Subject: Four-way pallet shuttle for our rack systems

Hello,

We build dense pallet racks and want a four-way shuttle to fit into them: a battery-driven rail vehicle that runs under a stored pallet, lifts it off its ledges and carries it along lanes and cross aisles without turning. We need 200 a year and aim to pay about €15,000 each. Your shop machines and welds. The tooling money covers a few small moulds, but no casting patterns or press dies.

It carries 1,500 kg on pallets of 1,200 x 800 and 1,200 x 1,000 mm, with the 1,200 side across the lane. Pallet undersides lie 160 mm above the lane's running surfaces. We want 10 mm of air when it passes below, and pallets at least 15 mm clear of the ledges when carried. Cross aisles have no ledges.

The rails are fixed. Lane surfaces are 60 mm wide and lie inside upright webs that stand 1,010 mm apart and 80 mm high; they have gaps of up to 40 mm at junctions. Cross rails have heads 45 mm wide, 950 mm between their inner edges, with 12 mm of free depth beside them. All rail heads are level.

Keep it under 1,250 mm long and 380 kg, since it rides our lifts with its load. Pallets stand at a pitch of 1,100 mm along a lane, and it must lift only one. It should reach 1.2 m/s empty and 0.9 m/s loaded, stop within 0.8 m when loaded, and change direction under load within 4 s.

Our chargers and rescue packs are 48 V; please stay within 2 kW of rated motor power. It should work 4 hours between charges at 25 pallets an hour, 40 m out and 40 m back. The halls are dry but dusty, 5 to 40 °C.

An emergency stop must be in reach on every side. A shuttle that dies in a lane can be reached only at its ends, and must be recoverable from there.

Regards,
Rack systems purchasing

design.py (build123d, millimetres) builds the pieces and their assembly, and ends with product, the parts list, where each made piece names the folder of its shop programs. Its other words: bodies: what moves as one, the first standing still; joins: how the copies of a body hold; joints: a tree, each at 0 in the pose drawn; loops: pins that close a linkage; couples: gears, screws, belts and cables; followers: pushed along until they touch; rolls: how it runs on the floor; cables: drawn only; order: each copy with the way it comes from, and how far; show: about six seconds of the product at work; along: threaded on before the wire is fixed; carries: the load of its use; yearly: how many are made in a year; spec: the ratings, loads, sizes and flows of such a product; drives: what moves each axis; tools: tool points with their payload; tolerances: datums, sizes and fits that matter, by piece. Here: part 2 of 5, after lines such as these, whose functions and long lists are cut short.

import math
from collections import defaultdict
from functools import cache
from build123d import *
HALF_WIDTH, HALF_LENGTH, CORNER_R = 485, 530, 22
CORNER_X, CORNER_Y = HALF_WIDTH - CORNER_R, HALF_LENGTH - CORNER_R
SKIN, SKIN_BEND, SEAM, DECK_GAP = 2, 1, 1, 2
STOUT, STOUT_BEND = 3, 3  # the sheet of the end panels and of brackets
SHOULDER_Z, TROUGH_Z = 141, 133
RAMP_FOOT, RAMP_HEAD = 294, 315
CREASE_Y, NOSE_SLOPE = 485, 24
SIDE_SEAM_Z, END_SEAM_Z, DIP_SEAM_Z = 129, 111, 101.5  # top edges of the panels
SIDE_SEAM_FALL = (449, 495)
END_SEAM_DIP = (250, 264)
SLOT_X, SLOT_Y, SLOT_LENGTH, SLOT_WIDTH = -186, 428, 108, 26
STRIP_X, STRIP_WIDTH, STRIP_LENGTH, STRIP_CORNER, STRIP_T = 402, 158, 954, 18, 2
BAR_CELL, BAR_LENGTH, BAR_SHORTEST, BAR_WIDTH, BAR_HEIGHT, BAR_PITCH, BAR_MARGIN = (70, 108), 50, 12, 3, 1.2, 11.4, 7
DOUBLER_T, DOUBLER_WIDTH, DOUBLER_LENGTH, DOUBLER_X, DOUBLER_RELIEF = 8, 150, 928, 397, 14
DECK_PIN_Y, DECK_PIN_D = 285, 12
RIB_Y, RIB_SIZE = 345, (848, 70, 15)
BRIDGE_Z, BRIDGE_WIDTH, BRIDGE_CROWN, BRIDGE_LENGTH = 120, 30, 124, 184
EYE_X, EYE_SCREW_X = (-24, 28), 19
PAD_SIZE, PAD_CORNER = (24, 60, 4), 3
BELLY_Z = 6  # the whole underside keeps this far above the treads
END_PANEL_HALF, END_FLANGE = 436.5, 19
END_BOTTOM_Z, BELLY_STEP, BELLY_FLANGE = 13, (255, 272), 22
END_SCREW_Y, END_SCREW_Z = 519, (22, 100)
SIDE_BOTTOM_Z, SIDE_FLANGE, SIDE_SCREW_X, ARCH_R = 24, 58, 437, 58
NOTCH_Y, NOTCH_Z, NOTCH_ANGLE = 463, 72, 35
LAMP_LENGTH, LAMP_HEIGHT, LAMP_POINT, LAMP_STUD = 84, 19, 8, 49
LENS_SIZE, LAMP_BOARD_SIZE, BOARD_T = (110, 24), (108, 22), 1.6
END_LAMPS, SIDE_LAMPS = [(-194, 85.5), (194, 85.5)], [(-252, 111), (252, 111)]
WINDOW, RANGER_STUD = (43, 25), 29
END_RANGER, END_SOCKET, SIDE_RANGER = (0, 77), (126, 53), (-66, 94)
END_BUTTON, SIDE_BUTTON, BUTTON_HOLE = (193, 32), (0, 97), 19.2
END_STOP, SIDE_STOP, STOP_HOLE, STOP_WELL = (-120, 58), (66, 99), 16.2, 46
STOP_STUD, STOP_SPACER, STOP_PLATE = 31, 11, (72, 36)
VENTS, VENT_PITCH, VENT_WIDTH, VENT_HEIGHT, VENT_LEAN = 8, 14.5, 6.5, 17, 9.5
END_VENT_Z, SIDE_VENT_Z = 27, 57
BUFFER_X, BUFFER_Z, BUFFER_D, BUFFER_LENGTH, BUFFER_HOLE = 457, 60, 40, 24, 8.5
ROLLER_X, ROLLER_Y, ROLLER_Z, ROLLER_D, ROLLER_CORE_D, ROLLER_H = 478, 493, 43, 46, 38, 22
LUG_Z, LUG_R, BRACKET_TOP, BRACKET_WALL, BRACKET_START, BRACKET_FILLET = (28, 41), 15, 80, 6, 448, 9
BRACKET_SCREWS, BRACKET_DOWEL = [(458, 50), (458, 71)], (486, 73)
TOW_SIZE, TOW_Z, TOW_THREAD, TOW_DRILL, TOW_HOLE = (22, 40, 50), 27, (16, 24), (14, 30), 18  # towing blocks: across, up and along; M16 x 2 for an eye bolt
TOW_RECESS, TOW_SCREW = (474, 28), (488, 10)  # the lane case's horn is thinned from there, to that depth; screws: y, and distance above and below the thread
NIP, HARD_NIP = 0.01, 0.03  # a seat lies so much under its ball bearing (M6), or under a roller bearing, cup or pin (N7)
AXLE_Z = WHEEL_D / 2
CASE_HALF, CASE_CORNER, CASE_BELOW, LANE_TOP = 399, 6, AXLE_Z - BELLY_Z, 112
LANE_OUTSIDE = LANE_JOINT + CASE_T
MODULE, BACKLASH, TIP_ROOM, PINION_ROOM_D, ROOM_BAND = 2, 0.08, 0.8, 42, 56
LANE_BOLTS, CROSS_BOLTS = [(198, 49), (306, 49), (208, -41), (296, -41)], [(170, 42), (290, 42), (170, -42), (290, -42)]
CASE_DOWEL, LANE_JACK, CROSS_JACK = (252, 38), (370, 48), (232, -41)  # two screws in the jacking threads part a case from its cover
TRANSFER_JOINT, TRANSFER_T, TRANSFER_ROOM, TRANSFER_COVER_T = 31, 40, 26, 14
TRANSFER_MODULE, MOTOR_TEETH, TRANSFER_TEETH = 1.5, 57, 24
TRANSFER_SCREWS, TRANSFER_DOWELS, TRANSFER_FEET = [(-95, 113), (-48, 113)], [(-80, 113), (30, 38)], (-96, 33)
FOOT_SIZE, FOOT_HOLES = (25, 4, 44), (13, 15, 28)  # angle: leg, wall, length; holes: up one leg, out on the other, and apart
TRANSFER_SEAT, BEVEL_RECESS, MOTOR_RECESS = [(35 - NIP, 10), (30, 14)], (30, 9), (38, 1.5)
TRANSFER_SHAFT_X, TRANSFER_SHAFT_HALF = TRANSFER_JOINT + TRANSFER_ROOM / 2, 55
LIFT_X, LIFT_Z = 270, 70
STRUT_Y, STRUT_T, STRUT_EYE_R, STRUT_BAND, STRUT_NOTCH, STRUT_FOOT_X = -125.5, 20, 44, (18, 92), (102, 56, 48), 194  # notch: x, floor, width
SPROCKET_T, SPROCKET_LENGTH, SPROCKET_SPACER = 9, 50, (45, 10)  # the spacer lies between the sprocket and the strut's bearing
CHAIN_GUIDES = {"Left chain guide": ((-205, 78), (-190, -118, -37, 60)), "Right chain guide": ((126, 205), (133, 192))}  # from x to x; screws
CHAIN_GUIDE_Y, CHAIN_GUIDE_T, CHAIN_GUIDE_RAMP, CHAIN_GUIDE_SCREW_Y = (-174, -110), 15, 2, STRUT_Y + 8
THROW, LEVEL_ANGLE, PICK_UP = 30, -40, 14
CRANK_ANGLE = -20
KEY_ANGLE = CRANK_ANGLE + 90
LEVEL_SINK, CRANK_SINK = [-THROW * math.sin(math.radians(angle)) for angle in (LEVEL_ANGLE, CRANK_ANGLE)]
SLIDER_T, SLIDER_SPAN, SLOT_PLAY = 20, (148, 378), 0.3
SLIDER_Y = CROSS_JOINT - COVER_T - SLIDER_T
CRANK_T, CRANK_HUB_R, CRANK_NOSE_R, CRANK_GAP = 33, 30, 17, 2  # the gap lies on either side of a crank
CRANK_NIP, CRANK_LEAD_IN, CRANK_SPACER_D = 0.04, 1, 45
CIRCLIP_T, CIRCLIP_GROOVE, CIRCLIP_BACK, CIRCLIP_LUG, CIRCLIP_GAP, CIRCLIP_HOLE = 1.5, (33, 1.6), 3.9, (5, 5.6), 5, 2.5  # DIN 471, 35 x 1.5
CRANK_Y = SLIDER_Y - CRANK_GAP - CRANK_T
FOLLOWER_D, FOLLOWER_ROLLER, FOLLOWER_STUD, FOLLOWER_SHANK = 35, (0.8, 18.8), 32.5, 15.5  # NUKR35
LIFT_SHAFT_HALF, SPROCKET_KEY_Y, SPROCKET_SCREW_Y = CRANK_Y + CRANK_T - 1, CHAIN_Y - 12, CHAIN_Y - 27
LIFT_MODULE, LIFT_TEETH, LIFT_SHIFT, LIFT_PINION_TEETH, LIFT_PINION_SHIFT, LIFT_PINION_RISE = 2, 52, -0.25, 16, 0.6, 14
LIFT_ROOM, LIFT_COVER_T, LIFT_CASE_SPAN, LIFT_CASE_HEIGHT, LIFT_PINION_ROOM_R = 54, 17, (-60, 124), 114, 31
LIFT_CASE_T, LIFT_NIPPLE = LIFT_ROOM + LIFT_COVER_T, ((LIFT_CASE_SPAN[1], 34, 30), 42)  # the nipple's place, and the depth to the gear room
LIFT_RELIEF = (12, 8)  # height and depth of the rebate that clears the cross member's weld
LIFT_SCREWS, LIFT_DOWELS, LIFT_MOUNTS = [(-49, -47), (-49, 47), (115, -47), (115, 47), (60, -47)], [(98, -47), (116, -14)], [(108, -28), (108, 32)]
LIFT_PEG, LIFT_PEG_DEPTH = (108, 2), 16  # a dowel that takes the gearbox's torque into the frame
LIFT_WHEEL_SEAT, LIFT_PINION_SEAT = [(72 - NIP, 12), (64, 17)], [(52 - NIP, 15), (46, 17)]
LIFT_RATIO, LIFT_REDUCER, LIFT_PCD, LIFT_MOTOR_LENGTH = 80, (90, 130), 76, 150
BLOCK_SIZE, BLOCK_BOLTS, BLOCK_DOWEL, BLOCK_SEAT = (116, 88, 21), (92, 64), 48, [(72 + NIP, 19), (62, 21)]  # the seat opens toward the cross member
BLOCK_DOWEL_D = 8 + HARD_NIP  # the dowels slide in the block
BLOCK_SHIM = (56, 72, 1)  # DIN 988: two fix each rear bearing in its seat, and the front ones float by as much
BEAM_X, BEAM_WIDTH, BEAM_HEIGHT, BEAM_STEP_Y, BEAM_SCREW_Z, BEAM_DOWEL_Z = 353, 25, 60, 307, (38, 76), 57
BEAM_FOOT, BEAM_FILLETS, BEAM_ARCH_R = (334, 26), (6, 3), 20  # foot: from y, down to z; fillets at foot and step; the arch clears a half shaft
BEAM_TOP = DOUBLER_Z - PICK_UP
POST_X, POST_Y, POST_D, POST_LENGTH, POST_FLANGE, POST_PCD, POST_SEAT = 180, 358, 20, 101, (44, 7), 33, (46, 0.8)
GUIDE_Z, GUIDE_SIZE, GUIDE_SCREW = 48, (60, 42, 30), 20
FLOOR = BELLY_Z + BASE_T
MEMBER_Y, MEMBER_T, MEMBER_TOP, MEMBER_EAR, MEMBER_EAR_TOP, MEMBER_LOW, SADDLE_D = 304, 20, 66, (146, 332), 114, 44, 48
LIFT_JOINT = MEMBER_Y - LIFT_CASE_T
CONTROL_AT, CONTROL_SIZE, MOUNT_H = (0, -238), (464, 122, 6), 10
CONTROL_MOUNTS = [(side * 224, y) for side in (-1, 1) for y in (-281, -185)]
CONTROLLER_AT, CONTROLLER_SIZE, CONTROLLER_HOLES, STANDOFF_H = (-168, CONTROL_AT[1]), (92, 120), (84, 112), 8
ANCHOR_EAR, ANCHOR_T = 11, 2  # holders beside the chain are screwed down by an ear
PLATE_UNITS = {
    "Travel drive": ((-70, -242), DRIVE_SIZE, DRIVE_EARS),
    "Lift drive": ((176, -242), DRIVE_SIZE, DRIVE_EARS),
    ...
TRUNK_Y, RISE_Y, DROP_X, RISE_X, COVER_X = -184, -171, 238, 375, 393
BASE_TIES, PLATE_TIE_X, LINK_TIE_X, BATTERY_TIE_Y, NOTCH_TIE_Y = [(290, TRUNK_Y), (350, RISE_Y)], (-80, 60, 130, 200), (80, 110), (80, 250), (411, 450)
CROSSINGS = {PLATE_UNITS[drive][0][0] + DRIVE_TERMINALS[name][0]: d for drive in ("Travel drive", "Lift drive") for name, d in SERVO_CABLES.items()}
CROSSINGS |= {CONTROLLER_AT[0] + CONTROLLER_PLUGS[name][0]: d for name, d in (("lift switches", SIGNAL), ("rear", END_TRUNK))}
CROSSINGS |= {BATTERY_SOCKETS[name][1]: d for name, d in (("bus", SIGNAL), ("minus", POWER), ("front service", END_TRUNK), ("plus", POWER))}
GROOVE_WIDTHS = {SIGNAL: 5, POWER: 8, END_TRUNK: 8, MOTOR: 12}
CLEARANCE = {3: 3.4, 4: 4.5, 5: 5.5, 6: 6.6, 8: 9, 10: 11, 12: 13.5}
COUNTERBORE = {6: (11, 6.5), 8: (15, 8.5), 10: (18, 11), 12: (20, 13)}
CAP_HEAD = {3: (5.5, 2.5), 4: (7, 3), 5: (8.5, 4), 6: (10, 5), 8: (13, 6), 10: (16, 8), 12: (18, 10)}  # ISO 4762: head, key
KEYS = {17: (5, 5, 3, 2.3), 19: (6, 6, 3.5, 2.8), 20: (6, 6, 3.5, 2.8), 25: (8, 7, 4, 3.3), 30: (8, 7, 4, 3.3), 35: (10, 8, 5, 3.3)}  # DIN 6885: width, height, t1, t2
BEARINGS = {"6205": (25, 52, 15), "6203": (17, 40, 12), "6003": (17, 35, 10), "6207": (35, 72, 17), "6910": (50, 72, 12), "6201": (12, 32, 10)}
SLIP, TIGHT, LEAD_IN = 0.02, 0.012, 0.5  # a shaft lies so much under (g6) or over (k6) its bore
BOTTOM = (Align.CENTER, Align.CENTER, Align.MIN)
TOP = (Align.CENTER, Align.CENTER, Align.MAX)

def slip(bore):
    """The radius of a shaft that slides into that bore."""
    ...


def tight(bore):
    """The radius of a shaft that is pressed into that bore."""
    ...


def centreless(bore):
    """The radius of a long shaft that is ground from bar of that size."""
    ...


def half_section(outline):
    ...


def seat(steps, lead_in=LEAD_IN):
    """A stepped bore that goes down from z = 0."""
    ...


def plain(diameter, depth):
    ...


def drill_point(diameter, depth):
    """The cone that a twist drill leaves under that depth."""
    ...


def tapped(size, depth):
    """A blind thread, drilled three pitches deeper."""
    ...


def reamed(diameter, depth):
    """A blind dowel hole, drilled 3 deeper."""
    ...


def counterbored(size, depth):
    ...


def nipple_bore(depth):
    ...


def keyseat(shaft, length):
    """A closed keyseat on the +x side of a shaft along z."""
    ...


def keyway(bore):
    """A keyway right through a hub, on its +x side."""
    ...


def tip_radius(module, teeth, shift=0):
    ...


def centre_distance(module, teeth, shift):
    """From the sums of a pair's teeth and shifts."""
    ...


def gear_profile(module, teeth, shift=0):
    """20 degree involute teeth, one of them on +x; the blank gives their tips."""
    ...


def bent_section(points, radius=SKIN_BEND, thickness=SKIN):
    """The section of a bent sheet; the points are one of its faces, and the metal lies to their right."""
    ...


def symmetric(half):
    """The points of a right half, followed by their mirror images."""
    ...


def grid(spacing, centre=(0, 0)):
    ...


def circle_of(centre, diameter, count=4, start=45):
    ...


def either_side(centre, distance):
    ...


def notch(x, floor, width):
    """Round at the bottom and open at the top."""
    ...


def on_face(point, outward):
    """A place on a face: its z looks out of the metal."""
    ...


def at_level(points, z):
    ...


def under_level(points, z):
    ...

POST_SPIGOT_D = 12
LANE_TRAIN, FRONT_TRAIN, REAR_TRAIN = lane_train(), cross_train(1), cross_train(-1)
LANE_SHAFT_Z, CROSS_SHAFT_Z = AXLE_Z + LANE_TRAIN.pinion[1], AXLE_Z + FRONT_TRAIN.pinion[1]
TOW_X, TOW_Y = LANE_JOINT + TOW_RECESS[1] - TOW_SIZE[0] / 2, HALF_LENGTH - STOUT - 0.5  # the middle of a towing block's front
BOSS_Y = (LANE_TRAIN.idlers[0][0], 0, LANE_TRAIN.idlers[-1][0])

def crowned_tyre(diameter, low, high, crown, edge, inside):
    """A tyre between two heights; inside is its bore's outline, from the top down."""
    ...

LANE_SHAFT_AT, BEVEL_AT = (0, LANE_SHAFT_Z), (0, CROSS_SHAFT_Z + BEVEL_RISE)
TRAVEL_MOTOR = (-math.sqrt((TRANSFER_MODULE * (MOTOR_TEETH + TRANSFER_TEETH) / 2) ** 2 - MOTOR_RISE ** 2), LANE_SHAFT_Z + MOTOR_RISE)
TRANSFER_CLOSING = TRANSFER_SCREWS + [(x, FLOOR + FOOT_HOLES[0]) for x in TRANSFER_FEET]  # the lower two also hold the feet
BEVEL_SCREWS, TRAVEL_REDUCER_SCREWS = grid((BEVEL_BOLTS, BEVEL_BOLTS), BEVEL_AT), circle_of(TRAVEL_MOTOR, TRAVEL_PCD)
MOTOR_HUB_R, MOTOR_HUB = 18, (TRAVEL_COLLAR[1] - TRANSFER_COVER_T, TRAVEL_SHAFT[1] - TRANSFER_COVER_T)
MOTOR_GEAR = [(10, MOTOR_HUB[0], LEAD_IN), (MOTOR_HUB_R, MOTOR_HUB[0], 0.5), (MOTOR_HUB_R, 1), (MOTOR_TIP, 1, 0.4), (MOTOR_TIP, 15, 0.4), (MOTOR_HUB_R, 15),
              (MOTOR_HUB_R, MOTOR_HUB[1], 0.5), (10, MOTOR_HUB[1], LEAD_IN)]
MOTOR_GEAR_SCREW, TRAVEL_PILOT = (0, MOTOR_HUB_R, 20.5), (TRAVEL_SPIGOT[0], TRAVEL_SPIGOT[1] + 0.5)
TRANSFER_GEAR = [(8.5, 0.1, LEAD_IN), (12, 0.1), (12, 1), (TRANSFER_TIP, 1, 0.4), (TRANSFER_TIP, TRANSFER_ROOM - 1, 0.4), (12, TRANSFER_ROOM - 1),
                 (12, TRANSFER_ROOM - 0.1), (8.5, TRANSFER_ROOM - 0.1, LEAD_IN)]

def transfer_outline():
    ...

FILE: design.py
def make_transfer_cover():
    with BuildPart() as cover:
        extrude(transfer_outline(), amount=-TRANSFER_COVER_T)
        for cutter, points in ((seat(TRANSFER_SEAT), [LANE_SHAFT_AT]), (plain(MOTOR_RECESS[0], TRANSFER_COVER_T), [TRAVEL_MOTOR]),
                               (plain(*BEVEL_RECESS), [BEVEL_AT]), (counterbored(6, TRANSFER_COVER_T), TRAVEL_REDUCER_SCREWS)):
            with Locations(*points):
                add(cutter, mode=Mode.SUBTRACT)
        with Locations(*under_level([TRAVEL_MOTOR], -TRANSFER_COVER_T)):
            add(seat([TRAVEL_PILOT]), mode=Mode.SUBTRACT)
        with Locations(*TRANSFER_CLOSING, *TRANSFER_DOWELS):
            Hole(6 / 2)
    return cover.part


def make_motor_gear():
    with BuildPart() as gear:
        revolve(half_section(MOTOR_GEAR), Axis.Z)
        extrude(gear_profile(TRANSFER_MODULE, MOTOR_TEETH), amount=100, both=True, mode=Mode.INTERSECT)
        add(keyway(20), mode=Mode.SUBTRACT)
        with Locations(on_face(MOTOR_GEAR_SCREW, (0, 1, 0))):
            add(plain(6, MOTOR_HUB_R), mode=Mode.SUBTRACT)
    return gear.part


def make_transfer_gear():
    with BuildPart() as gear:
        revolve(half_section(TRANSFER_GEAR), Axis.Z)
        extrude(gear_profile(TRANSFER_MODULE, TRANSFER_TEETH), amount=100, both=True, mode=Mode.INTERSECT)
        add(keyway(17), mode=Mode.SUBTRACT)
    return gear.part


def shaft_outline(radius, half_length, lead_in=1):
    return [(0, -half_length), (radius, -half_length, lead_in), (radius, half_length, lead_in), (0, half_length)]


TRANSFER_SHAFT_KEYS = [(0, 25), *[(end * (TRANSFER_SHAFT_HALF - 13), 20) for end in (-1, 1)]]


def keyed_shaft(diameter, half_length, keys, lead_in=1, sides=(0,)):
    with BuildPart() as shaft:
        revolve(half_section(shaft_outline(centreless(diameter), half_length, lead_in)), Axis.Z)
        for z, length in keys:
            with Locations(*[Pos(0, 0, z) * Rot(0, 0, angle) for angle in sides]):
                add(keyseat(diameter, length), mode=Mode.SUBTRACT)
    return shaft.part


def make_transfer_shaft():
    return keyed_shaft(17, TRANSFER_SHAFT_HALF, TRANSFER_SHAFT_KEYS)


# ================================================================ Lift gearbox, shafts and cranks
LIFT_TIP, LIFT_PINION_TIP = tip_radius(LIFT_MODULE, LIFT_TEETH, LIFT_SHIFT), tip_radius(LIFT_MODULE, LIFT_PINION_TEETH, LIFT_PINION_SHIFT)
LIFT_CENTRES = centre_distance(LIFT_MODULE, LIFT_TEETH + LIFT_PINION_TEETH, LIFT_SHIFT + LIFT_PINION_SHIFT)
LIFT_PINION = (math.sqrt(LIFT_CENTRES ** 2 - LIFT_PINION_RISE ** 2), LIFT_PINION_RISE)
LIFT_LINE = math.degrees(math.atan2(LIFT_PINION[1], LIFT_PINION[0]))
LIFT_REDUCER_SCREWS = circle_of(LIFT_PINION, LIFT_PCD, start=45 + LIFT_LINE)
LIFT_FACE = (2, LIFT_ROOM - 2)
LIFT_WHEEL = [(17.5, -16, LEAD_IN), (tight(50), -16, 1), (tight(50), 0), (28, 0), (28, LIFT_FACE[0]), (LIFT_TIP, LIFT_FACE[0], 0.6), (LIFT_TIP, LIFT_FACE[1], 0.6), (28, LIFT_FACE[1]),
              (28, LIFT_ROOM), (tight(50), LIFT_ROOM), (tight(50), LIFT_ROOM + 16, 1), (17.5, LIFT_ROOM + 16, LEAD_IN)]
LIFT_STUB_END, LIFT_PINION_KEY = -70, (-43, 45)
LIFT_PINION_SHAFT = [(0, LIFT_STUB_END), (slip(25), LIFT_STUB_END, 1), (slip(25), -17), (tight(25), -17), (tight(25), 0), (14.5, 0), (14.5, 1), (LIFT_PINION_TIP, 1, 0.6),
                     (LIFT_PINION_TIP, LIFT_ROOM - 1, 0.6), (14.5, LIFT_ROOM - 1), (14.5, LIFT_ROOM), (tight(25), LIFT_ROOM), (tight(25), LIFT_ROOM + 14.5, 1), (0, LIFT_ROOM + 14.5)]
# A lift shaft's z is the product's -y. Four circlips place all that it carries: each crank is pressed home on a spacer, which lies on the block's bearing,
# and that on a circlip; the strut's bearing, a spacer and the sprocket lie between the other two. The lift wheel is placed by its own bearings, and slides
# on its keys in anti-fretting paste.
BLOCK_BEARING_Y, LIFT_BEARING_T = MEMBER_Y + MEMBER_T + BLOCK_SHIM[2], BEARINGS["6207"][2]
BLOCK_CLIP, CRANK_SPACER_Y = BLOCK_BEARING_Y - CIRCLIP_T / 2, BLOCK_BEARING_Y + LIFT_BEARING_T
SPROCKET_CLIPS = (-STRUT_Y - LIFT_BEARING_T - CIRCLIP_T / 2, -STRUT_Y + SPROCKET_SPACER[1] + SPROCKET_LENGTH + CIRCLIP_T / 2)
LIFT_GROOVES = [-BLOCK_CLIP, *SPROCKET_CLIPS, BLOCK_CLIP]
CRANK_KEY_Y, LIFT_KEY_Y, CRANK_BORE = (CRANK_Y + LIFT_SHAFT_HALF) / 2 - 1, LIFT_JOINT + LIFT_ROOM / 2, 2 * centreless(35) - CRANK_NIP
LIFT_SHAFT_KEYS = [(-CRANK_KEY_Y, 28), (-LIFT_KEY_Y, 80), (-SPROCKET_KEY_Y, 45), (CRANK_KEY_Y, 28)]
TWO_KEYS = (0, 180)  # the torque reverses, so every hub on a lift shaft has two keys


def lift_outline():
    with BuildSketch() as outline:
        with Locations((sum(LIFT_CASE_SPAN) / 2, 0)):
            RectangleRounded(LIFT_CASE_SPAN[1] - LIFT_CASE_SPAN[0], LIFT_CASE_HEIGHT, 8)
    return outline.sketch


def lift_room():
    with BuildSketch() as room:
        Circle(LIFT_TIP + TIP_ROOM)
        with Locations(LIFT_PINION):
            Circle(LIFT_PINION_ROOM_R)
    return room.sketch


def make_lift_case():
    with BuildPart() as case:
        extrude(lift_outline(), amount=LIFT_CASE_T)
        extrude(lift_room(), amount=LIFT_ROOM, mode=Mode.SUBTRACT)
        with Locations((0, -LIFT_CASE_HEIGHT / 2, LIFT_CASE_T)):
            Box(2 * LIFT_CASE_SPAN[1], 2 * LIFT_RELIEF[0], LIFT_RELIEF[1], align=TOP, mode=Mode.SUBTRACT)
        for steps, point in ((LIFT_WHEEL_SEAT, (0, 0)), (LIFT_PINION_SEAT, LIFT_PINION)):
            with Locations(*under_level([point], LIFT_ROOM)):
                add(seat(steps), mode=Mode.SUBTRACT)
        for cutter, places in ((tapped(6, 16), under_level(LIFT_SCREWS, 0)), (reamed(6, 14), under_level(LIFT_DOWELS, 0)),
                               (tapped(8, 18), at_level(LIFT_MOUNTS, LIFT_CASE_T)), (reamed(8, LIFT_PEG_DEPTH), at_level([LIFT_PEG], LIFT_CASE_T)),
                               (nipple_bore(LIFT_NIPPLE[1]), [on_face(LIFT_NIPPLE[0], (1, 0, 0))])):
            with Locations(*places):
                add(cutter, mode=Mode.SUBTRACT)
    return case.part


def make_lift_cover():
    with BuildPart() as cover:
        extrude(lift_outline(), amount=-LIFT_COVER_T)
        for cutter, points in ((seat(LIFT_WHEEL_SEAT), [(0, 0)]), (seat(LIFT_PINION_SEAT), [LIFT_PINION]), (counterbored(8, LIFT_COVER_T), LIFT_REDUCER_SCREWS)):
            with Locations(*points):
                add(cutter, mode=Mode.SUBTRACT)
        for diameter, points in ((CLEARANCE[6], LIFT_SCREWS), (6, LIFT_DOWELS)):
            with Locations(*points):
                Hole(diameter / 2)
    return cover.part


def make_lift_wheel():
    with BuildPart() as gear:
        revolve(half_section(LIFT_WHEEL), Axis.Z)
        extrude(gear_profile(LIFT_MODULE, LIFT_TEETH, LIFT_SHIFT), amount=100, both=True, mode=Mode.INTERSECT)
        add([Rot(0, 0, angle) * keyway(35) for angle in TWO_KEYS], mode=Mode.SUBTRACT)
    return gear.part


def make_lift_pinion():
    with BuildPart() as pinion:
        revolve(half_section(LIFT_PINION_SHAFT), Axis.Z)
        extrude(gear_profile(LIFT_MODULE, LIFT_PINION_TEETH, LIFT_PINION_SHIFT), amount=100, both=True, mode=Mode.INTERSECT)
        with Locations((0, 0, LIFT_PINION_KEY[0])):
            add(keyseat(25, LIFT_PINION_KEY[1]), mode=Mode.SUBTRACT)
    return pinion.part


def make_lift_shaft():
    """All keyseats lie in one plane, which keeps the cranks in phase. Left and right are the same piece."""
    with BuildPart() as shaft:
        add(keyed_shaft(35, LIFT_SHAFT_HALF, LIFT_SHAFT_KEYS, lead_in=0.4, sides=TWO_KEYS))
        with Locations(*[(0, 0, z - CIRCLIP_GROOVE[1] / 2) for z in LIFT_GROOVES]):
            add(ring(CIRCLIP_GROOVE[0], 36, CIRCLIP_GROOVE[1]), mode=Mode.SUBTRACT)
    return shaft.part


def make_bearing_block():
    with BuildPart() as block:
        Box(*BLOCK_SIZE, align=TOP)
        with Locations(*under_level([(0, 0)], -BLOCK_SIZE[2])):
            add(seat(BLOCK_SEAT), mode=Mode.SUBTRACT)
        with Locations(*grid(BLOCK_BOLTS)):
            add(counterbored(10, BLOCK_SIZE[2]), mode=Mode.SUBTRACT)
        with Locations(*either_side((0, 0), BLOCK_DOWEL)):
            Hole(BLOCK_DOWEL_D / 2)
    return block.part


def crank_outline():
    lean = math.acos((CRANK_HUB_R - CRANK_NOSE_R) / THROW)
    hub, nose = Vector(math.cos(lean), math.sin(lean)) * CRANK_HUB_R, Vector(math.cos(lean), math.sin(lean)) * CRANK_NOSE_R + Vector(THROW, 0)
    with BuildSketch() as outline:
        with BuildLine():
            ThreePointArc(hub, (-CRANK_HUB_R, 0), (hub.X, -hub.Y))
            Line((hub.X, -hub.Y), (nose.X, -nose.Y))
            ThreePointArc((nose.X, -nose.Y), (THROW + CRANK_NOSE_R, 0), nose)
            Line(nose, hub)
        make_face()
    return outline.sketch


def make_crank():
    """z = 0 lies on its spacer. The cam follower comes from the other face: its shank sits in 16 H7, and its end behind that in M16 x 1.5."""
    with BuildPart() as crank:
        extrude(crank_outline(), amount=-CRANK_T)
        add(seat([(CRANK_BORE, CRANK_T)], CRANK_LEAD_IN), mode=Mode.SUBTRACT)
        add([Rot(0, 0, angle + KEY_ANGLE - CRANK_ANGLE) * keyway(35) for angle in TWO_KEYS], mode=Mode.SUBTRACT)
        for diameter, x in ((CRANK_BORE, 0), (16, THROW)):
            with Locations(*under_level([(x, 0)], -CRANK_T)):
                add(seat([(diameter, CRANK_T)]), mode=Mode.SUBTRACT)
    return crank.part


STRUT_EYES, STRUT_SEAT, STRUT_THREAD = either_side((0, LIFT_Z), LIFT_X), [(72 - NIP, LIFT_BEARING_T), (62, STRUT_T)], (STRUT_FOOT_X, FLOOR + FOOT_HOLES[0])
STRUT_TOP_HOLES, STRUT_TOP_THREAD = [(x, STRUT_BAND[1], STRUT_Y - CHAIN_GUIDE_SCREW_Y) for _, screws in CHAIN_GUIDES.values() for x in screws], 16


def strut_outline():
    low, high = STRUT_BAND
    with BuildSketch() as outline:
        Polygon(*symmetric([(LIFT_X - STRUT_EYE_R, low), (LIFT_X, LIFT_Z - STRUT_EYE_R + 2), (LIFT_X, high)]), align=None)
        with Locations(*STRUT_EYES):
            Circle(STRUT_EYE_R)
        fillet([corner for corner in outline.vertices() if LIFT_X - STRUT_EYE_R < abs(corner.X) < LIFT_X], 9)
        add(notch(*STRUT_NOTCH), mode=Mode.SUBTRACT)
    return outline.sketch


def make_chain_strut():
    """It rides on both lift shafts, right beside the sprockets, and takes the chain's pull from one to the other. Its top carries the chain guides."""
    with BuildPart() as strut:
        extrude(strut_outline(), amount=STRUT_T, dir=(0, 0, -1))
        with Locations(*STRUT_EYES):
            add(seat(STRUT_SEAT), mode=Mode.SUBTRACT)
        with Locations(STRUT_THREAD):
            Hole(6 / 2)
        with Locations(*[on_face(point, (0, 1, 0)) for point in STRUT_TOP_HOLES]):
            add(tapped(6, STRUT_TOP_THREAD), mode=Mode.SUBTRACT)
    return strut.part


def chain_guide_outline(piece):
    (start, end), _ = CHAIN_GUIDES[piece]
    with BuildSketch() as outline:
        with Locations((start, CHAIN_GUIDE_Y[0])):
            Rectangle(end - start, CHAIN_GUIDE_Y[1] - CHAIN_GUIDE_Y[0], align=Align.MIN)
    return outline.sketch


def chain_guide_grooves(piece):
    """x, width and depth of each."""
    (start, end), _ = CHAIN_GUIDES[piece]
    return [(x, GROOVE_WIDTHS[diameter], diameter) for x, diameter in sorted(CROSSINGS.items()) if start < x < end]


def chain_guide(piece):
    """A slack upper strand slides on its back. Its grooves hold the cables on the strut and roof them over for the chain's whole width."""
    with BuildPart() as guide:
        extrude(chain_guide_outline(piece), amount=CHAIN_GUIDE_T)
        chamfer(guide.edges().filter_by(Axis.Y).group_by(Axis.Z)[-1], CHAIN_GUIDE_RAMP)
        for x, width, depth in chain_guide_grooves(piece):
            with Locations((x, sum(CHAIN_GUIDE_Y) / 2)):
                Box(width, CHAIN_GUIDE_Y[1] - CHAIN_GUIDE_Y[0], depth, align=BOTTOM, mode=Mode.SUBTRACT)
        with Locations(*[(x, CHAIN_GUIDE_SCREW_Y) for x in CHAIN_GUIDES[piece][1]]):
            Hole(CLEARANCE[6] / 2)
    return guide.part


def make_left_chain_guide():
    return chain_guide("Left chain guide")


def make_right_chain_guide():
    return chain_guide("Right chain guide")


# ================================================================ Lift frame
class Slider:
    """The outline and holes of a slider; hand is 1 or -1. z = 0 is the face that lies on the gear case."""

    def __init__(self, hand):
        self.hand = hand
        self.bolts = [(hand * x, y) for x, y in CROSS_BOLTS]
        self.dowels = [(hand * CASE_DOWEL[0], CASE_DOWEL[1]), (hand * BEAM_X, BEAM_DOWEL_Z - AXLE_Z)]
        self.beam_screws = [(hand * BEAM_X, z - AXLE_Z) for z in BEAM_SCREW_Z]
        self.guide_screws = either_side((hand * POST_X, GUIDE_Z - AXLE_Z), GUIDE_SCREW)
        self.slot_at = (hand * LIFT_X, LIFT_Z - LEVEL_SINK - AXLE_Z)

    def outline(self):
        with BuildSketch() as outline:
            with Locations((self.hand * sum(SLIDER_SPAN) / 2, 0)):
                RectangleRounded(SLIDER_SPAN[1] - SLIDER_SPAN[0], 2 * CASE_BELOW, 5)
        return outline.sketch

    def slot(self, stock=0):
        with BuildSketch() as slot:
            with Locations(self.slot_at):
                SlotCenterToCenter(2 * THROW + 2, FOLLOWER_D + SLOT_PLAY - 2 * stock)
        return slot.sketch


def slider(layout):
    with BuildPart() as plate:
        extrude(layout.outline(), amount=-SLIDER_T)
        extrude(layout.slot(), amount=-SLIDER_T, mode=Mode.SUBTRACT)
        with Locations(*layout.bolts, *layout.dowels):
            Hole(8 / 2)
        for size, points in ((12, layout.beam_screws), (8, layout.guide_screws)):
            with Locations(*points):
                add(counterbored(size, SLIDER_T), mode=Mode.SUBTRACT)
    return plate.part


def make_right_slider():
    return slider(Slider(1))


def make_left_slider():
    return slider(Slider(-1))


BEAM_GRIP, BEAM_THREAD, BEAM_DOWEL_SEAT = 22, 50, (8, 15)  # the threads begin deep in the beam, which leaves the screws a length to stretch
BEAM_CLAMP_HOLES = [(x, -BEAM_HEIGHT / 2) for x in (-240, -120, 120, 240)]  # on its neutral axis: it is screwed down by them while its ends are milled
DECK_BUSH = (12.7, 15.875, 19.05)  # 1/2 x 5/8 x 3/4 inch: its play takes up the welded deck's tolerance
DECK_BUSH_DRILL, DECK_PIN_ROOM = 15.5, (13, 44)  # blind, which leaves the beam's underside whole


def beam_outline(stock=0):
    """x along the beam, y up from its back; stock is left on its ends."""
    end, (heel, sole), step = SLIDER_Y + stock, BEAM_FOOT, -RIB_SIZE[2]
    with BuildSketch() as outline:
        Polygon(*symmetric([(heel, -BEAM_HEIGHT), (heel, sole - BEAM_TOP), (end, sole - BEAM_TOP), (end, step), (BEAM_STEP_Y, step), (BEAM_STEP_Y, 0)]), align=None)
        for (x, y), radius in zip(((heel, -BEAM_HEIGHT), (BEAM_STEP_Y, step)), BEAM_FILLETS):
            fillet([outline.vertices().sort_by_distance((s * x, y))[0] for s in (-1, 1)], radius)
        with Locations((0, LANE_SHAFT_Z + THROW - LEVEL_SINK - BEAM_TOP)):
            Circle(BEAM_ARCH_R, mode=Mode.SUBTRACT)
    return outline.sketch


def make_lift_beam():
    """The deck's doubler lies on its back, and the deck's ribs on the steps at its ends. Its deep feet take the cross wheels' overhung load from the sliders."""
    with BuildPart() as beam:
        extrude(beam_outline(), amount=BEAM_WIDTH / 2, both=True)
        with Locations(*BEAM_CLAMP_HOLES):
            Hole(CLEARANCE[6] / 2)
        for end in (-1, 1):
            with Locations(*[on_face((end * SLIDER_Y, z - BEAM_TOP, 0), (end, 0, 0)) for z in BEAM_SCREW_Z]):
                add([plain(CLEARANCE[12], BEAM_GRIP), drill_point(CLEARANCE[12], BEAM_GRIP), tapped(12, BEAM_THREAD)], mode=Mode.SUBTRACT)
            with Locations(on_face((end * SLIDER_Y, BEAM_DOWEL_Z - BEAM_TOP, 0), (end, 0, 0))):
                add(plain(*BEAM_DOWEL_SEAT), mode=Mode.SUBTRACT)
            with Locations(on_face((end * DECK_PIN_Y, 0, 0), (0, 1, 0))):
                add([seat([DECK_BUSH[1:], DECK_PIN_ROOM]), drill_point(DECK_BUSH_DRILL, DECK_BUSH[2])], mode=Mode.SUBTRACT)
    return beam.part


GUIDE_BUSH, GUIDE_REACH, GUIDE_THREAD = (POST_D, 26, 25), SLIDER_Y - POST_Y, 16
POST_R = (POST_D - 0.2) / 2  # four posts on a welded frame want this much play
POST = [(0, -5), (slip(POST_SPIGOT_D), -5, LEAD_IN), (slip(POST_SPIGOT_D), 0), (POST_FLANGE[0] / 2, 0), (POST_FLANGE[0] / 2, POST_FLANGE[1], 0.5),
        (POST_R, POST_FLANGE[1]), (POST_R, POST_LENGTH, 1.5), (0, POST_LENGTH)]


def make_guide_block():
    with BuildPart() as block:
        with Locations((0, GUIDE_REACH - GUIDE_SIZE[1] / 2)):
            Box(*GUIDE_SIZE, align=TOP)
        add(seat([(GUIDE_BUSH[1], GUIDE_BUSH[2]), (POST_D + 2, GUIDE_SIZE[2])]), mode=Mode.SUBTRACT)
        with Locations(*[on_face((s * GUIDE_SCREW, GUIDE_REACH, -GUIDE_SIZE[2] / 2), (0, 1, 0)) for s in (-1, 1)]):
            add(tapped(8, GUIDE_THREAD), mode=Mode.SUBTRACT)
    return block.part


def make_guide_post():
    with BuildPart() as post:
        revolve(half_section(POST), Axis.Z)
        with Locations(*circle_of((0, 0), POST_PCD)):
            Hole(CLEARANCE[5] / 2)
    return post.part


# ================================================================ Deck: TIG-welded along its creases and ground flush
SLOPE = math.tan(math.radians(NOSE_SLOPE))
NOSE_DROP = SKIN / math.cos(math.radians(NOSE_SLOPE))
NOSE_PLANE = Plane(origin=(0, CREASE_Y, SHOULDER_Z), x_dir=(1, 0, 0), z_dir=(0, SLOPE, 1))
RAMP_INSET = SKIN * math.tan(math.atan2(SHOULDER_Z - TROUGH_Z, RAMP_HEAD - RAMP_FOOT) / 2)


def nose_height(y):
    return SHOULDER_Z - (y - CREASE_Y) * SLOPE


def crease(level):
    """Where the underside of the deck at that level meets the underside of the nose."""
    return CREASE_Y + (SHOULDER_Z - NOSE_DROP - level + SKIN) / SLOPE


CREASE = [(RAMP_HEAD + RAMP_INSET, crease(SHOULDER_Z)), (RAMP_FOOT + RAMP_INSET, crease(TROUGH_Z))]


def make_deck_pan():
    bend_x, bend_z, skirt_z = HALF_WIDTH - SKIN - SKIN_BEND, SHOULDER_Z - SKIN - SKIN_BEND, END_SEAM_Z + DECK_GAP
    half = [(RAMP_FOOT, TROUGH_Z), (RAMP_HEAD, SHOULDER_Z), (HALF_WIDTH, SHOULDER_Z), (HALF_WIDTH, skirt_z)]
    with BuildPart() as pan:
        extrude(Plane.XZ * bent_section([(-x, z) for x, z in half[::-1]] + half), amount=CORNER_Y, both=True)
        with BuildSketch() as ends:
            Polygon(*symmetric([*CREASE[::-1], (bend_x, crease(SHOULDER_Z)), (bend_x, HALF_LENGTH)]), align=None)
            mirror(about=Plane.XZ)
        extrude(amount=SHOULDER_Z, dir=(0, 0, 1), mode=Mode.SUBTRACT)
        with BuildSketch(Plane.YZ.offset(bend_x)) as skirt:
            Polygon(*symmetric([(SIDE_SEAM_FALL[0], SIDE_SEAM_Z + DECK_GAP), (SIDE_SEAM_FALL[1], skirt_z), (SIDE_SEAM_FALL[1], 0)])[::-1], align=None)
            over = [(crease(SHOULDER_Z), bend_z), (crease(bend_z + SKIN), bend_z), (CORNER_Y, nose_height(CORNER_Y) - NOSE_DROP), (CORNER_Y, 150), (crease(SHOULDER_Z), 150)]
            Polygon(*over, align=None)
            Polygon(*[(-y, z) for y, z in over[::-1]], align=None)
        trim = extrude(amount=5, dir=(1, 0, 0), mode=Mode.SUBTRACT)
        mirror(trim, Plane.YZ, mode=Mode.SUBTRACT)
        with BuildSketch():
            with Locations((SLOT_X, -SLOT_Y), (SLOT_X, SLOT_Y)):
                SlotOverall(SLOT_LENGTH, SLOT_WIDTH)
        extrude(amount=SHOULDER_Z, mode=Mode.SUBTRACT)
    return pan.part

def make_deck_nose():
    cosine, back = math.cos(math.radians(NOSE_SLOPE)), CREASE_Y - 5
    down_slope = lambda y: (y - CREASE_Y) / cosine + SKIN * SLOPE  # of a point on the underside
    with BuildPart() as nose:
        extrude(Plane.YZ * bent_section([(back, nose_height(back)), (HALF_LENGTH, nose_height(HALF_LENGTH)), (HALF_LENGTH, DIP_SEAM_Z + DECK_GAP)]), amount=HALF_WIDTH, both=True)
        with BuildSketch(NOSE_PLANE):
            Polygon(*symmetric([(HALF_WIDTH, -20), (HALF_WIDTH, down_slope(crease(SHOULDER_Z))), *[(x, down_slope(y)) for x, y in CREASE]]), align=None)
            with Locations(*either_side((0, (CORNER_Y - CREASE_Y) / cosine + 25), CORNER_X + 25)):
                Rectangle(50, 50)
        extrude(amount=30, both=True, mode=Mode.SUBTRACT)
        with BuildSketch(Plane.XZ.offset(-HALF_LENGTH)):
            step = [(END_SEAM_DIP[0], DIP_SEAM_Z + DECK_GAP), (HALF_WIDTH, DIP_SEAM_Z + DECK_GAP), (HALF_WIDTH, END_SEAM_Z + DECK_GAP), (END_SEAM_DIP[1], END_SEAM_Z + DECK_GAP)]
            Polygon(*step, align=None)
            mirror(about=Plane.YZ)
        extrude(amount=SKIN, both=True, mode=Mode.SUBTRACT)
    return nose.part


DECK_CORNER_H = nose_height(CORNER_Y) - END_SEAM_Z - DECK_GAP


def deck_corner_outline(hand):
    with BuildSketch() as outline:
        Circle(CORNER_R)
        Rectangle(CORNER_R, CORNER_R, align=(Align.MIN if hand > 0 else Align.MAX, Align.MIN), mode=Mode.INTERSECT)
    return outline.sketch


def deck_corner(hand):
    with BuildPart() as corner:
        extrude(deck_corner_outline(hand), amount=DECK_CORNER_H + 1)
        split(bisect_by=Plane(origin=(0, 0, DECK_CORNER_H), z_dir=(0, SLOPE, 1)), keep=Keep.BOTTOM)
    return corner.part


def make_right_deck_corner():
    return deck_corner(1)


def make_left_deck_corner():
    return deck_corner(-1)


DOUBLER_PINS = [(BEAM_X - DOUBLER_X, s * DECK_PIN_Y) for s in (-1, 1)]


def make_doubler():
    with BuildPart() as plate:
        with BuildSketch():
            RectangleRounded(DOUBLER_WIDTH, DOUBLER_LENGTH, 10)
            with Locations(*[(SIDE_SCREW_X - DOUBLER_X, y) for y in BOSS_Y]):  # room for the side panel's screw heads
                Circle(DOUBLER_RELIEF / 2, mode=Mode.SUBTRACT)
        extrude(amount=DOUBLER_T)
        with Locations(*DOUBLER_PINS):
            Hole((DECK_PIN_D - HARD_NIP) / 2)
    return plate.part


def make_deck_rib():
    """It reaches out over the lift beams to under the strips' middles, and so carries the overhanging shoulders."""
    with BuildPart() as rib:
        Box(*RIB_SIZE, align=TOP)
    return rib.part


def strip_corners(inset=0):
    x, y, cut = STRIP_WIDTH / 2 - inset, STRIP_LENGTH / 2 - inset, STRIP_CORNER - inset * (2 - math.sqrt(2))
    return symmetric([(x - cut, -y), (x, cut - y), (x, y - cut), (x - cut, y)])


def strip_bars():
    """Each bar's middle, angle and length. Groups of five lean left and right in turn; bars are shortened at the rim."""
    rim, lean, bars = [Vector(*p) for p in strip_corners(BAR_MARGIN)], math.degrees(math.atan2(BAR_CELL[0], BAR_CELL[1])), []
    for row in range(-10, 11):
        angle = 90 + (lean if row % 2 else -lean)
        along, across = Vector(1, 0).rotate(Axis.Z, angle), Vector(1, 0).rotate(Axis.Z, 180 - angle)
        for column in range(-4 + row % 2, 5, 2):
            for k in range(-2, 3):
                middle = Vector(column * BAR_CELL[0] / 2, row * BAR_CELL[1] / 2) + across * (k * BAR_PITCH)
                low, high = -BAR_LENGTH / 2, BAR_LENGTH / 2
                for a, b in zip(rim, rim[1:] + rim[:1]):
                    inward = Vector(a.Y - b.Y, b.X - a.X)
                    reach = (a - middle).dot(inward) / along.dot(inward)
                    low, high = (max(low, reach), high) if along.dot(inward) > 0 else (low, min(high, reach))
                if high - low >= BAR_SHORTEST:
                    centre = middle + along * ((low + high) / 2)
                    bars.append(((centre.X, centre.Y), angle, math.floor(high - low + 1e-6)))
    return bars


@cache
def bar_form(length):
    with BuildPart() as form:
        with BuildSketch():
            SlotOverall(length + 2 * BAR_HEIGHT, BAR_WIDTH + 2 * BAR_HEIGHT)
        extrude(amount=BAR_HEIGHT, taper=45)
    return form.part


def make_tread_strip():
    with BuildPart() as strip:
        with BuildSketch():
            Polygon(*strip_corners(), align=None)
        extrude(amount=STRIP_T)
        for level, mode in ((STRIP_T, Mode.ADD), (0, Mode.SUBTRACT)):
            add([Pos(*centre, level) * Rot(0, 0, angle) * bar_form(length) for centre, angle, length in strip_bars()], mode=mode)
    return strip.part


BRIDGE_THREADS = [p for x in EYE_X for p in either_side((x, 0), EYE_SCREW_X)]


def make_sensor_bridge():
    """Spot-welded under a slot in the deck; it carries two pallet sensors."""
    foot, crown = TROUGH_Z - SKIN - BRIDGE_Z, BRIDGE_CROWN / 2
    half = [(crown, STOUT), (crown + foot, foot), (BRIDGE_LENGTH / 2, foot)]
    with BuildPart() as bridge:
        extrude(Plane.XZ * bent_section([(-x, z) for x, z in half[::-1]] + half, STOUT_BEND, STOUT), amount=BRIDGE_WIDTH / 2, both=True)
        with Locations(*BRIDGE_THREADS):
            Hole(3 / 2)
    return bridge.part


def make_deck_pad():
    with BuildPart() as pad:
        with BuildSketch():
            RectangleRounded(*PAD_SIZE[:2], PAD_CORNER)
        extrude(amount=PAD_SIZE[2])
    return pad.part


# ================================================================ Panels and their fittings; z = 0 is the painted outside
def lamp_outline(inset=0):
    x, y = LAMP_LENGTH / 2 - inset * math.hypot(1, 2 * LAMP_POINT / LAMP_HEIGHT), LAMP_HEIGHT / 2 - inset
    point = LAMP_POINT * 2 * y / LAMP_HEIGHT
    with BuildSketch() as outline:
        Polygon(*symmetric([(x - point, -y), (x, 0), (x - point, y)]), align=None)
        fillet(outline.vertices(), 3 - inset)
    return outline.sketch


def panel_openings(lamps, windows, button, stop, stop_hole, vent_z):
    x, y, lean = VENT_WIDTH / 2, VENT_HEIGHT / 2, VENT_LEAN / 2
    with BuildSketch() as openings:
        with Locations(*lamps):
            add(lamp_outline())
        with Locations(*windows):
            RectangleRounded(*WINDOW, 2)
        with Locations(button):
            Circle(BUTTON_HOLE / 2)
        with Locations(stop):
            Circle(stop_hole / 2)
        with Locations((0, vent_z)):
            with GridLocations(VENT_PITCH, 0, VENTS, 1):
                Polygon((-x - lean, -y), (x - lean, -y), (x + lean, y), (-x + lean, y), align=None)
    return openings.sketch


PLAN = Plane(origin=(0, 0, 0), x_dir=(1, 0, 0), z_dir=(0, -1, 0))  # a panel's section seen from below: x along it, y outward
UPRIGHT = Plane(origin=(0, 0, 0), x_dir=(0, 1, 0), z_dir=(1, 0, 0))  # its upright section: x up, y outward
CLINCH_HOLE = 6.4


def make_end_panel():
    """The rear panel is the same piece."""
    half, bend = END_PANEL_HALF, BELLY_Z + STOUT + STOUT_BEND
    with BuildPart() as panel:
        extrude(PLAN * bent_section([(-half, -END_FLANGE), (-half, 0), (half, 0), (half, -END_FLANGE)], STOUT_BEND, STOUT), amount=END_SEAM_Z, dir=(0, 1, 0))
        with BuildSketch():
            Polygon(*symmetric([(BELLY_STEP[0], bend), (BELLY_STEP[1], END_BOTTOM_Z), (half, END_BOTTOM_Z), (half, END_SEAM_Z), (END_SEAM_DIP[1], END_SEAM_Z),
                                (END_SEAM_DIP[0], DIP_SEAM_Z)]), align=None)
            add(panel_openings(END_LAMPS, [END_RANGER, END_SOCKET], END_BUTTON, END_STOP, STOP_HOLE, END_VENT_Z), mode=Mode.SUBTRACT)
            with Locations(*either_side((0, TOW_Z), TOW_X)):  # for the towing eye bolts
                Circle(TOW_HOLE / 2, mode=Mode.SUBTRACT)
        extrude(amount=-END_FLANGE, mode=Mode.INTERSECT)
        extrude(UPRIGHT * bent_section([(BELLY_Z, -BELLY_FLANGE), (BELLY_Z, 0), (bend + 1, 0)], STOUT_BEND, STOUT), amount=BELLY_STEP[0], both=True)
        with Locations(*[on_face((s * half, z, END_SCREW_Y - HALF_LENGTH), (s, 0, 0)) for s in (-1, 1) for z in END_SCREW_Z]):
            add(plain(CLINCH_HOLE, STOUT), mode=Mode.SUBTRACT)
    return panel.part


def make_side_panel():
    """It wraps round both corners. The left panel is the same piece."""
    wrap, bend, flange = END_PANEL_HALF + SEAM - HALF_WIDTH, SIDE_SEAM_Z - SKIN - SKIN_BEND, SIDE_SEAM_FALL[0]
    fall = (SIDE_SEAM_FALL[1] - flange) * (SIDE_SEAM_Z - bend) / (SIDE_SEAM_Z - END_SEAM_Z)
    with BuildPart() as panel:
        extrude(PLAN * bent_section([(-HALF_LENGTH, wrap), (-HALF_LENGTH, 0), (HALF_LENGTH, 0), (HALF_LENGTH, wrap)], CORNER_R - SKIN), amount=bend, dir=(0, 1, 0))
        with BuildSketch():
            Polygon(*symmetric([(NOTCH_Y, SIDE_BOTTOM_Z), (NOTCH_Y, END_BOTTOM_Z), (HALF_LENGTH, END_BOTTOM_Z), (HALF_LENGTH, END_SEAM_Z), (SIDE_SEAM_FALL[1], END_SEAM_Z),
                                (flange + fall, bend)]), align=None)
            with Locations(*[(x, AXLE_Z - 25) for x, _ in LANE_TRAIN.axles]):
                SlotCenterToCenter(50, 2 * ARCH_R, rotation=90, mode=Mode.SUBTRACT)
            add(panel_openings(SIDE_LAMPS, [SIDE_RANGER], SIDE_BUTTON, SIDE_STOP, STOP_WELL, SIDE_VENT_Z), mode=Mode.SUBTRACT)
        extrude(amount=wrap, mode=Mode.INTERSECT)
        extrude(UPRIGHT * bent_section([(bend - 1, 0), (SIDE_SEAM_Z, 0), (SIDE_SEAM_Z, -SIDE_FLANGE)]), amount=flange, both=True)
        with BuildSketch(PLAN):  # the guide rollers' notches end square to the rounded corner
            ray = Vector(0, 2 * CORNER_R).rotate(Axis.Z, -NOTCH_ANGLE)
            Polygon((NOTCH_Y, -CORNER_R), (CORNER_Y, -CORNER_R), (CORNER_Y + ray.X, ray.Y - CORNER_R), (NOTCH_Y, ray.Y - CORNER_R), align=None)
            mirror(about=Plane.YZ)
        extrude(amount=NOTCH_Z, dir=(0, 1, 0), mode=Mode.SUBTRACT)
        with BuildSketch(UPRIGHT):  # the lower corners are cut back
            Polygon((END_BOTTOM_Z, -CORNER_R - 11), (END_BOTTOM_Z + 16, 0), (END_BOTTOM_Z, 0), align=None)
        for end in (-1, 1):
            extrude(Pos(end * CORNER_Y, 0, 0) * panel.pending_faces[0], amount=CORNER_R, dir=(end, 0, 0), mode=Mode.SUBTRACT)
        with Locations(*[on_face((s * HALF_LENGTH, BUFFER_Z, BUFFER_X - HALF_WIDTH), (s, 0, 0)) for s in (-1, 1)]):
            add(plain(BUFFER_HOLE, SKIN), mode=Mode.SUBTRACT)
        with Locations(*[on_face((y, SIDE_SEAM_Z, SIDE_SCREW_X - HALF_WIDTH), (0, 1, 0)) for y in BOSS_Y]):
            add(plain(CLEARANCE[5], SKIN), mode=Mode.SUBTRACT)
    return panel.part


LENS_PLAY, LENS_HOLE = 0.2, 5


def make_lamp_lens():
    """Its raised face lies flush in a side panel and 1 deep in an end panel; the LEDs stand in the hollow behind it."""
    with BuildPart() as lens:
        with BuildSketch():
            RectangleRounded(*LENS_SIZE, 3)
        extrude(amount=-SKIN)
        extrude(lamp_outline(LENS_PLAY), amount=SKIN)
        extrude(lamp_outline(LENS_PLAY + SKIN), amount=-SKIN, mode=Mode.SUBTRACT)
        with Locations(*either_side((0, 0), LAMP_STUD)):
            Hole(LENS_HOLE / 2)
    return lens.part


def bare_board(size, holes):
    with BuildPart() as board:
        Box(*size, BOARD_T, align=BOTTOM)
        with Locations(*holes):
            Hole(3.2 / 2)
    return board.part


def make_lamp_board():
    return bare_board(LAMP_BOARD_SIZE, either_side((0, 0), LAMP_STUD))


def make_controller_board():
    return bare_board(CONTROLLER_SIZE, grid(CONTROLLER_HOLES))


def make_stop_plate():
    with BuildPart() as plate:
        with BuildSketch():
            RectangleRounded(*STOP_PLATE, 3)
            Circle(STOP_HOLE / 2, mode=Mode.SUBTRACT)
            with Locations(*either_side((0, 0), STOP_STUD)):
                Circle(CLEARANCE[3] / 2, mode=Mode.SUBTRACT)
        extrude(amount=STOUT)
    return plate.part


STANDOFF_D, STANDOFFS = 4.2, grid(CONTROLLER_HOLES, CONTROLLER_AT)
CONTROL_THREADS = {3: [(x + ANCHOR_EAR, TRUNK_Y) for x in PLATE_TIE_X], 4: [p for centre, _, ears in PLATE_UNITS.values() for p in grid(ears, centre)]}


def make_control_plate():
    with BuildPart() as plate:
        with BuildSketch():
            RectangleRounded(*CONTROL_SIZE[:2], 4)
        extrude(amount=CONTROL_SIZE[2])
        for diameter, points in (*CONTROL_THREADS.items(), (STANDOFF_D, STANDOFFS), (CLEARANCE[4], CONTROL_MOUNTS)):
            with Locations(*[(x - CONTROL_AT[0], y - CONTROL_AT[1]) for x, y in points]):
                Hole(diameter / 2)
    return plate.part


# ================================================================ Corner brackets and guide rollers; the origin is the foot of the roller's pin
BRACKET_BACK, BRACKET_FRONT, BRACKET_H = LANE_OUTSIDE - ROLLER_X, HALF_LENGTH - SKIN - ROLLER_Y, BRACKET_TOP - LUG_Z[0]
BRACKET_NOSE, LUG_T = 9, LUG_Z[1] - LUG_Z[0]


def bracket_plan(hand):
    start, nose = BRACKET_START - ROLLER_Y, CORNER_X - ROLLER_X
    corners = [(BRACKET_BACK, start), (BRACKET_BACK + BRACKET_WALL, start), (LUG_R, -8), (LUG_R, 8), (nose, BRACKET_FRONT), (BRACKET_BACK, BRACKET_FRONT)]
    with BuildSketch() as plan:
        Polygon(*[(x, hand * y) for x, y in corners[::hand]], align=None)
        fillet(plan.vertices().group_by(Axis.X)[-1], LUG_R)
    return plan.sketch


def bracket_bay(hand):
    """The room for the roller, above the lug."""
    with BuildSketch() as bay:
        with Locations((BRACKET_BACK + BRACKET_WALL + 35, hand * (BRACKET_FRONT - BRACKET_NOSE - 45))):
            RectangleRounded(70, 90, BRACKET_FILLET)
    return bay.sketch


def bracket_holes(hand):
    """Diameter, mouth and outward way of each level hole."""
    back = lambda y, z: ((BRACKET_BACK, hand * (y - ROLLER_Y), z - LUG_Z[0]), (-1, 0, 0))
    return [*[(CLEARANCE[8], *back(y, z)) for y, z in BRACKET_SCREWS], (6, *back(*BRACKET_DOWEL)),
            (8, (BUFFER_X - ROLLER_X, hand * BRACKET_FRONT, BUFFER_Z - LUG_Z[0]), (0, hand, 0))]


def corner_bracket(hand):
    with BuildPart() as bracket:
        extrude(bracket_plan(hand), amount=BRACKET_H)
        extrude(Pos(0, 0, LUG_T) * bracket_bay(hand), amount=BRACKET_H, mode=Mode.SUBTRACT)
        Hole(12 / 2)
        for diameter, mouth, outward in bracket_holes(hand):
            with Locations(on_face(mouth, outward)):
                add(plain(diameter, 20), mode=Mode.SUBTRACT)
    return bracket.part


def make_right_corner_bracket():
    return corner_bracket(1)


def make_left_corner_bracket():
    return corner_bracket(-1)


def make_towing_block():
    """z = 0 is its front, close behind an end panel; an M16 eye bolt goes in there when the shuttle must be dragged."""
    with BuildPart() as block:
        Box(*TOW_SIZE, align=TOP)
        add(seat([TOW_THREAD, TOW_DRILL], 0), mode=Mode.SUBTRACT)
        with Locations(*[on_face((TOW_SIZE[0] / 2, s * TOW_SCREW[1], TOW_SCREW[0] - TOW_Y), (1, 0, 0)) for s in (-1, 1)]):
            add(plain(8, TOW_SIZE[0]), mode=Mode.SUBTRACT)
    return block.part


ROLLER_SEAT, ROLLER_PIN_THREAD = 13, 12
# Above the bearing, diameter and top of each: a relief over its seal, and a pocket that keeps the washer captive. The screw's head fills a hole
# in the top, which lies under the side panel
ROLLER_RELIEF, ROLLER_POCKET, ROLLER_HOLE = (27, 13.5), (19, 15.5), COUNTERBORE[6][0]
ROLLER_BEARING_TOP = ROLLER_Z + ROLLER_SEAT - LUG_Z[0]
ROLLER_BEARING_Z, ROLLER_PIN_TOP = ROLLER_BEARING_TOP - BEARINGS["6201"][2], ROLLER_BEARING_TOP - 0.5
ROLLER_CORE = [(16 - NIP, 0, LEAD_IN), (ROLLER_CORE_D / 2, 0), (ROLLER_CORE_D / 2, ROLLER_H), (ROLLER_HOLE / 2, ROLLER_H, LEAD_IN), (ROLLER_HOLE / 2, ROLLER_POCKET[1]),
               (ROLLER_POCKET[0] / 2, ROLLER_POCKET[1]), (ROLLER_POCKET[0] / 2, ROLLER_RELIEF[1]), (ROLLER_RELIEF[0] / 2, ROLLER_RELIEF[1]), (ROLLER_RELIEF[0] / 2, ROLLER_SEAT),
               (16 - NIP, ROLLER_SEAT)]
ROLLER_PIN = [(0, -12), (13, -12, 1.5), (13, 0), (slip(12), 0), (slip(12), ROLLER_PIN_TOP, LEAD_IN), (0, ROLLER_PIN_TOP)]


def make_roller_core():
    with BuildPart() as core:
        revolve(half_section(ROLLER_CORE), Axis.Z)
    return core.part


def make_roller_tyre():
    return crowned_tyre(ROLLER_D, 0, ROLLER_H, 0.3, 1, [(ROLLER_CORE_D / 2, ROLLER_H), (ROLLER_CORE_D / 2, 0)])


def make_roller_pin():
    with BuildPart() as pin:
        revolve(half_section(ROLLER_PIN), Axis.Z)
        with Locations((0, 0, ROLLER_PIN_TOP)):
            add(tapped(6, ROLLER_PIN_THREAD), mode=Mode.SUBTRACT)
    return pin.part


# ================================================================ Standard parts
RUN = 0.05  # play all round what turns inside a bought unit


def stepped(steps, play=0):
    """A shaft of (diameter, from, to) steps; with play, the room that it turns in."""
    with BuildPart() as shaft:
        for diameter, low, high in steps:
            with Locations((0, 0, low - play)):
                Cylinder(diameter / 2 + play, high - low + 2 * play, align=BOTTOM)
    return shaft.part


def turned(outline):
    with BuildPart() as piece:
        revolve(half_section(outline), Axis.Z)
    return piece.part


def ring(bore, outside, width, edge=0):
    cut = (edge,) if edge else ()
    return turned([(bore / 2, 0, *cut), (outside / 2, 0, *cut), (outside / 2, width, *cut), (bore / 2, width, *cut)])


def hexagon(across, low, high):
    with BuildPart() as bar:
        with BuildSketch(Plane.XY.offset(low)):
            RegularPolygon(across / 2, 6, major_radius=False)
        extrude(amount=high - low)
    return bar.part


def socket_screw(outline, across, depth):
    with BuildPart() as screw:
        revolve(half_section(outline), Axis.Z)
        top = max(point[1] for point in outline)
        add(hexagon(across, top - depth, top), mode=Mode.SUBTRACT)
    return screw.part


def make_cap_screw(size, length):
    head, key = CAP_HEAD[size]
    return socket_screw([(0, -length), (size / 2, -length, 0.5), (size / 2, 0), (head / 2, 0), (head / 2, size, size / 10), (0, size)], key, 0.55 * size)


def make_button_screw(size, length):
    head, height, key = {3: (5.7, 1.65, 2), 5: (9.5, 2.75, 3), 6: (10.5, 3.3, 4)}[size]  # ISO 7380
    crown = [(head / 2, 0), (head / 2, 0.15 * height), (0.45 * head, 0.4 * height), (0.25 * head, height), (0, height)]
    return socket_screw([(0, -length), (size / 2, -length, 0.5), (size / 2, 0), *crown], key, 0.6 * height)


def make_set_screw(size, length):
    return socket_screw([(0, -length), (size / 2, -length, 0.6), (size / 2, 0), (0, 0)], size / 2, 0.4 * length)


def make_pin(diameter, length):
    edge = min(diameter / 10, 1)
    return turned([(0, 0), (diameter / 2, 0, edge), (diameter / 2, length, edge), (0, length)])


PULL_DOWEL, PULL_THREAD = (8, 40), (5, 10)  # ISO 8735


def make_pull_dowel():
    with BuildPart() as dowel:
        add(make_pin(*PULL_DOWEL))
        with Locations((0, 0, PULL_DOWEL[1])):
            add(plain(*PULL_THREAD), mode=Mode.SUBTRACT)
    return dowel.part


def make_circlip():
    """As it sits in its groove, with its gap at -y; it thins toward its lugs."""
    inner, (lug_width, lug) = CIRCLIP_GROOVE[0] / 2, CIRCLIP_LUG
    across = (CIRCLIP_GAP + lug_width) / 2
    with BuildPart() as clip:
        with BuildSketch():
            with Locations((0, 0.2 * CIRCLIP_BACK)):
                Circle(inner + 0.8 * CIRCLIP_BACK)
            with Locations(*either_side((0, -0.6 * inner), across)):
                Rectangle(lug_width, inner + lug, align=(Align.CENTER, Align.MAX))
            Circle(inner + lug, mode=Mode.INTERSECT)
            Circle(inner, mode=Mode.SUBTRACT)
            Rectangle(CIRCLIP_GAP, inner + 2 * lug, align=(Align.CENTER, Align.MAX), mode=Mode.SUBTRACT)
            with Locations(*either_side((0, -math.sqrt((inner + lug - CIRCLIP_HOLE) ** 2 - across ** 2)), across)):
                Circle(CIRCLIP_HOLE / 2, mode=Mode.SUBTRACT)
        extrude(amount=CIRCLIP_T)
    return clip.part


def make_nut(size, across, height):
    with BuildPart() as nut:
        add(hexagon(across, 0, height))
        Hole(size / 2)
    return nut.part


def make_clinch_nut():
    return turned([(2.5, -0.9), (CLINCH_HOLE / 2, -0.9), (CLINCH_HOLE / 2, 0), (4.35, 0), (4.35, 2), (2.5, 2)])


def make_weld_stud(length):
    return stepped([(4.5, 0, 1), (3, 1, length)])


def make_standoff():
    return ring(3, STANDOFF_D, CONTROL_SIZE[2] + STANDOFF_H)


def make_key(shaft, length):
    width, height, _, _ = KEYS[shaft]
    with BuildPart() as key:
        with BuildSketch():
            SlotOverall(length, width)
        extrude(amount=height)
    return key.part


def make_inner_ring(number):
    bore, outside, width = BEARINGS[number]
    race = (bore + 0.32 * (outside - bore)) / 2
    return turned([(bore / 2, 0, LEAD_IN), (race, 0), (race, width), (bore / 2, width, LEAD_IN)])


def make_outer_ring(number):
    """With its balls and seals, which stand back from the faces."""
    bore, outside, width = BEARINGS[number]
    race, land = (bore + 0.32 * (outside - bore)) / 2 + RUN, (outside - 0.3 * (outside - bore)) / 2
    return turned([(race, 0.3), (land, 0.3), (land, 0), (outside / 2, 0, LEAD_IN), (outside / 2, width, LEAD_IN), (land, width), (land, width - 0.3), (race, width - 0.3)])
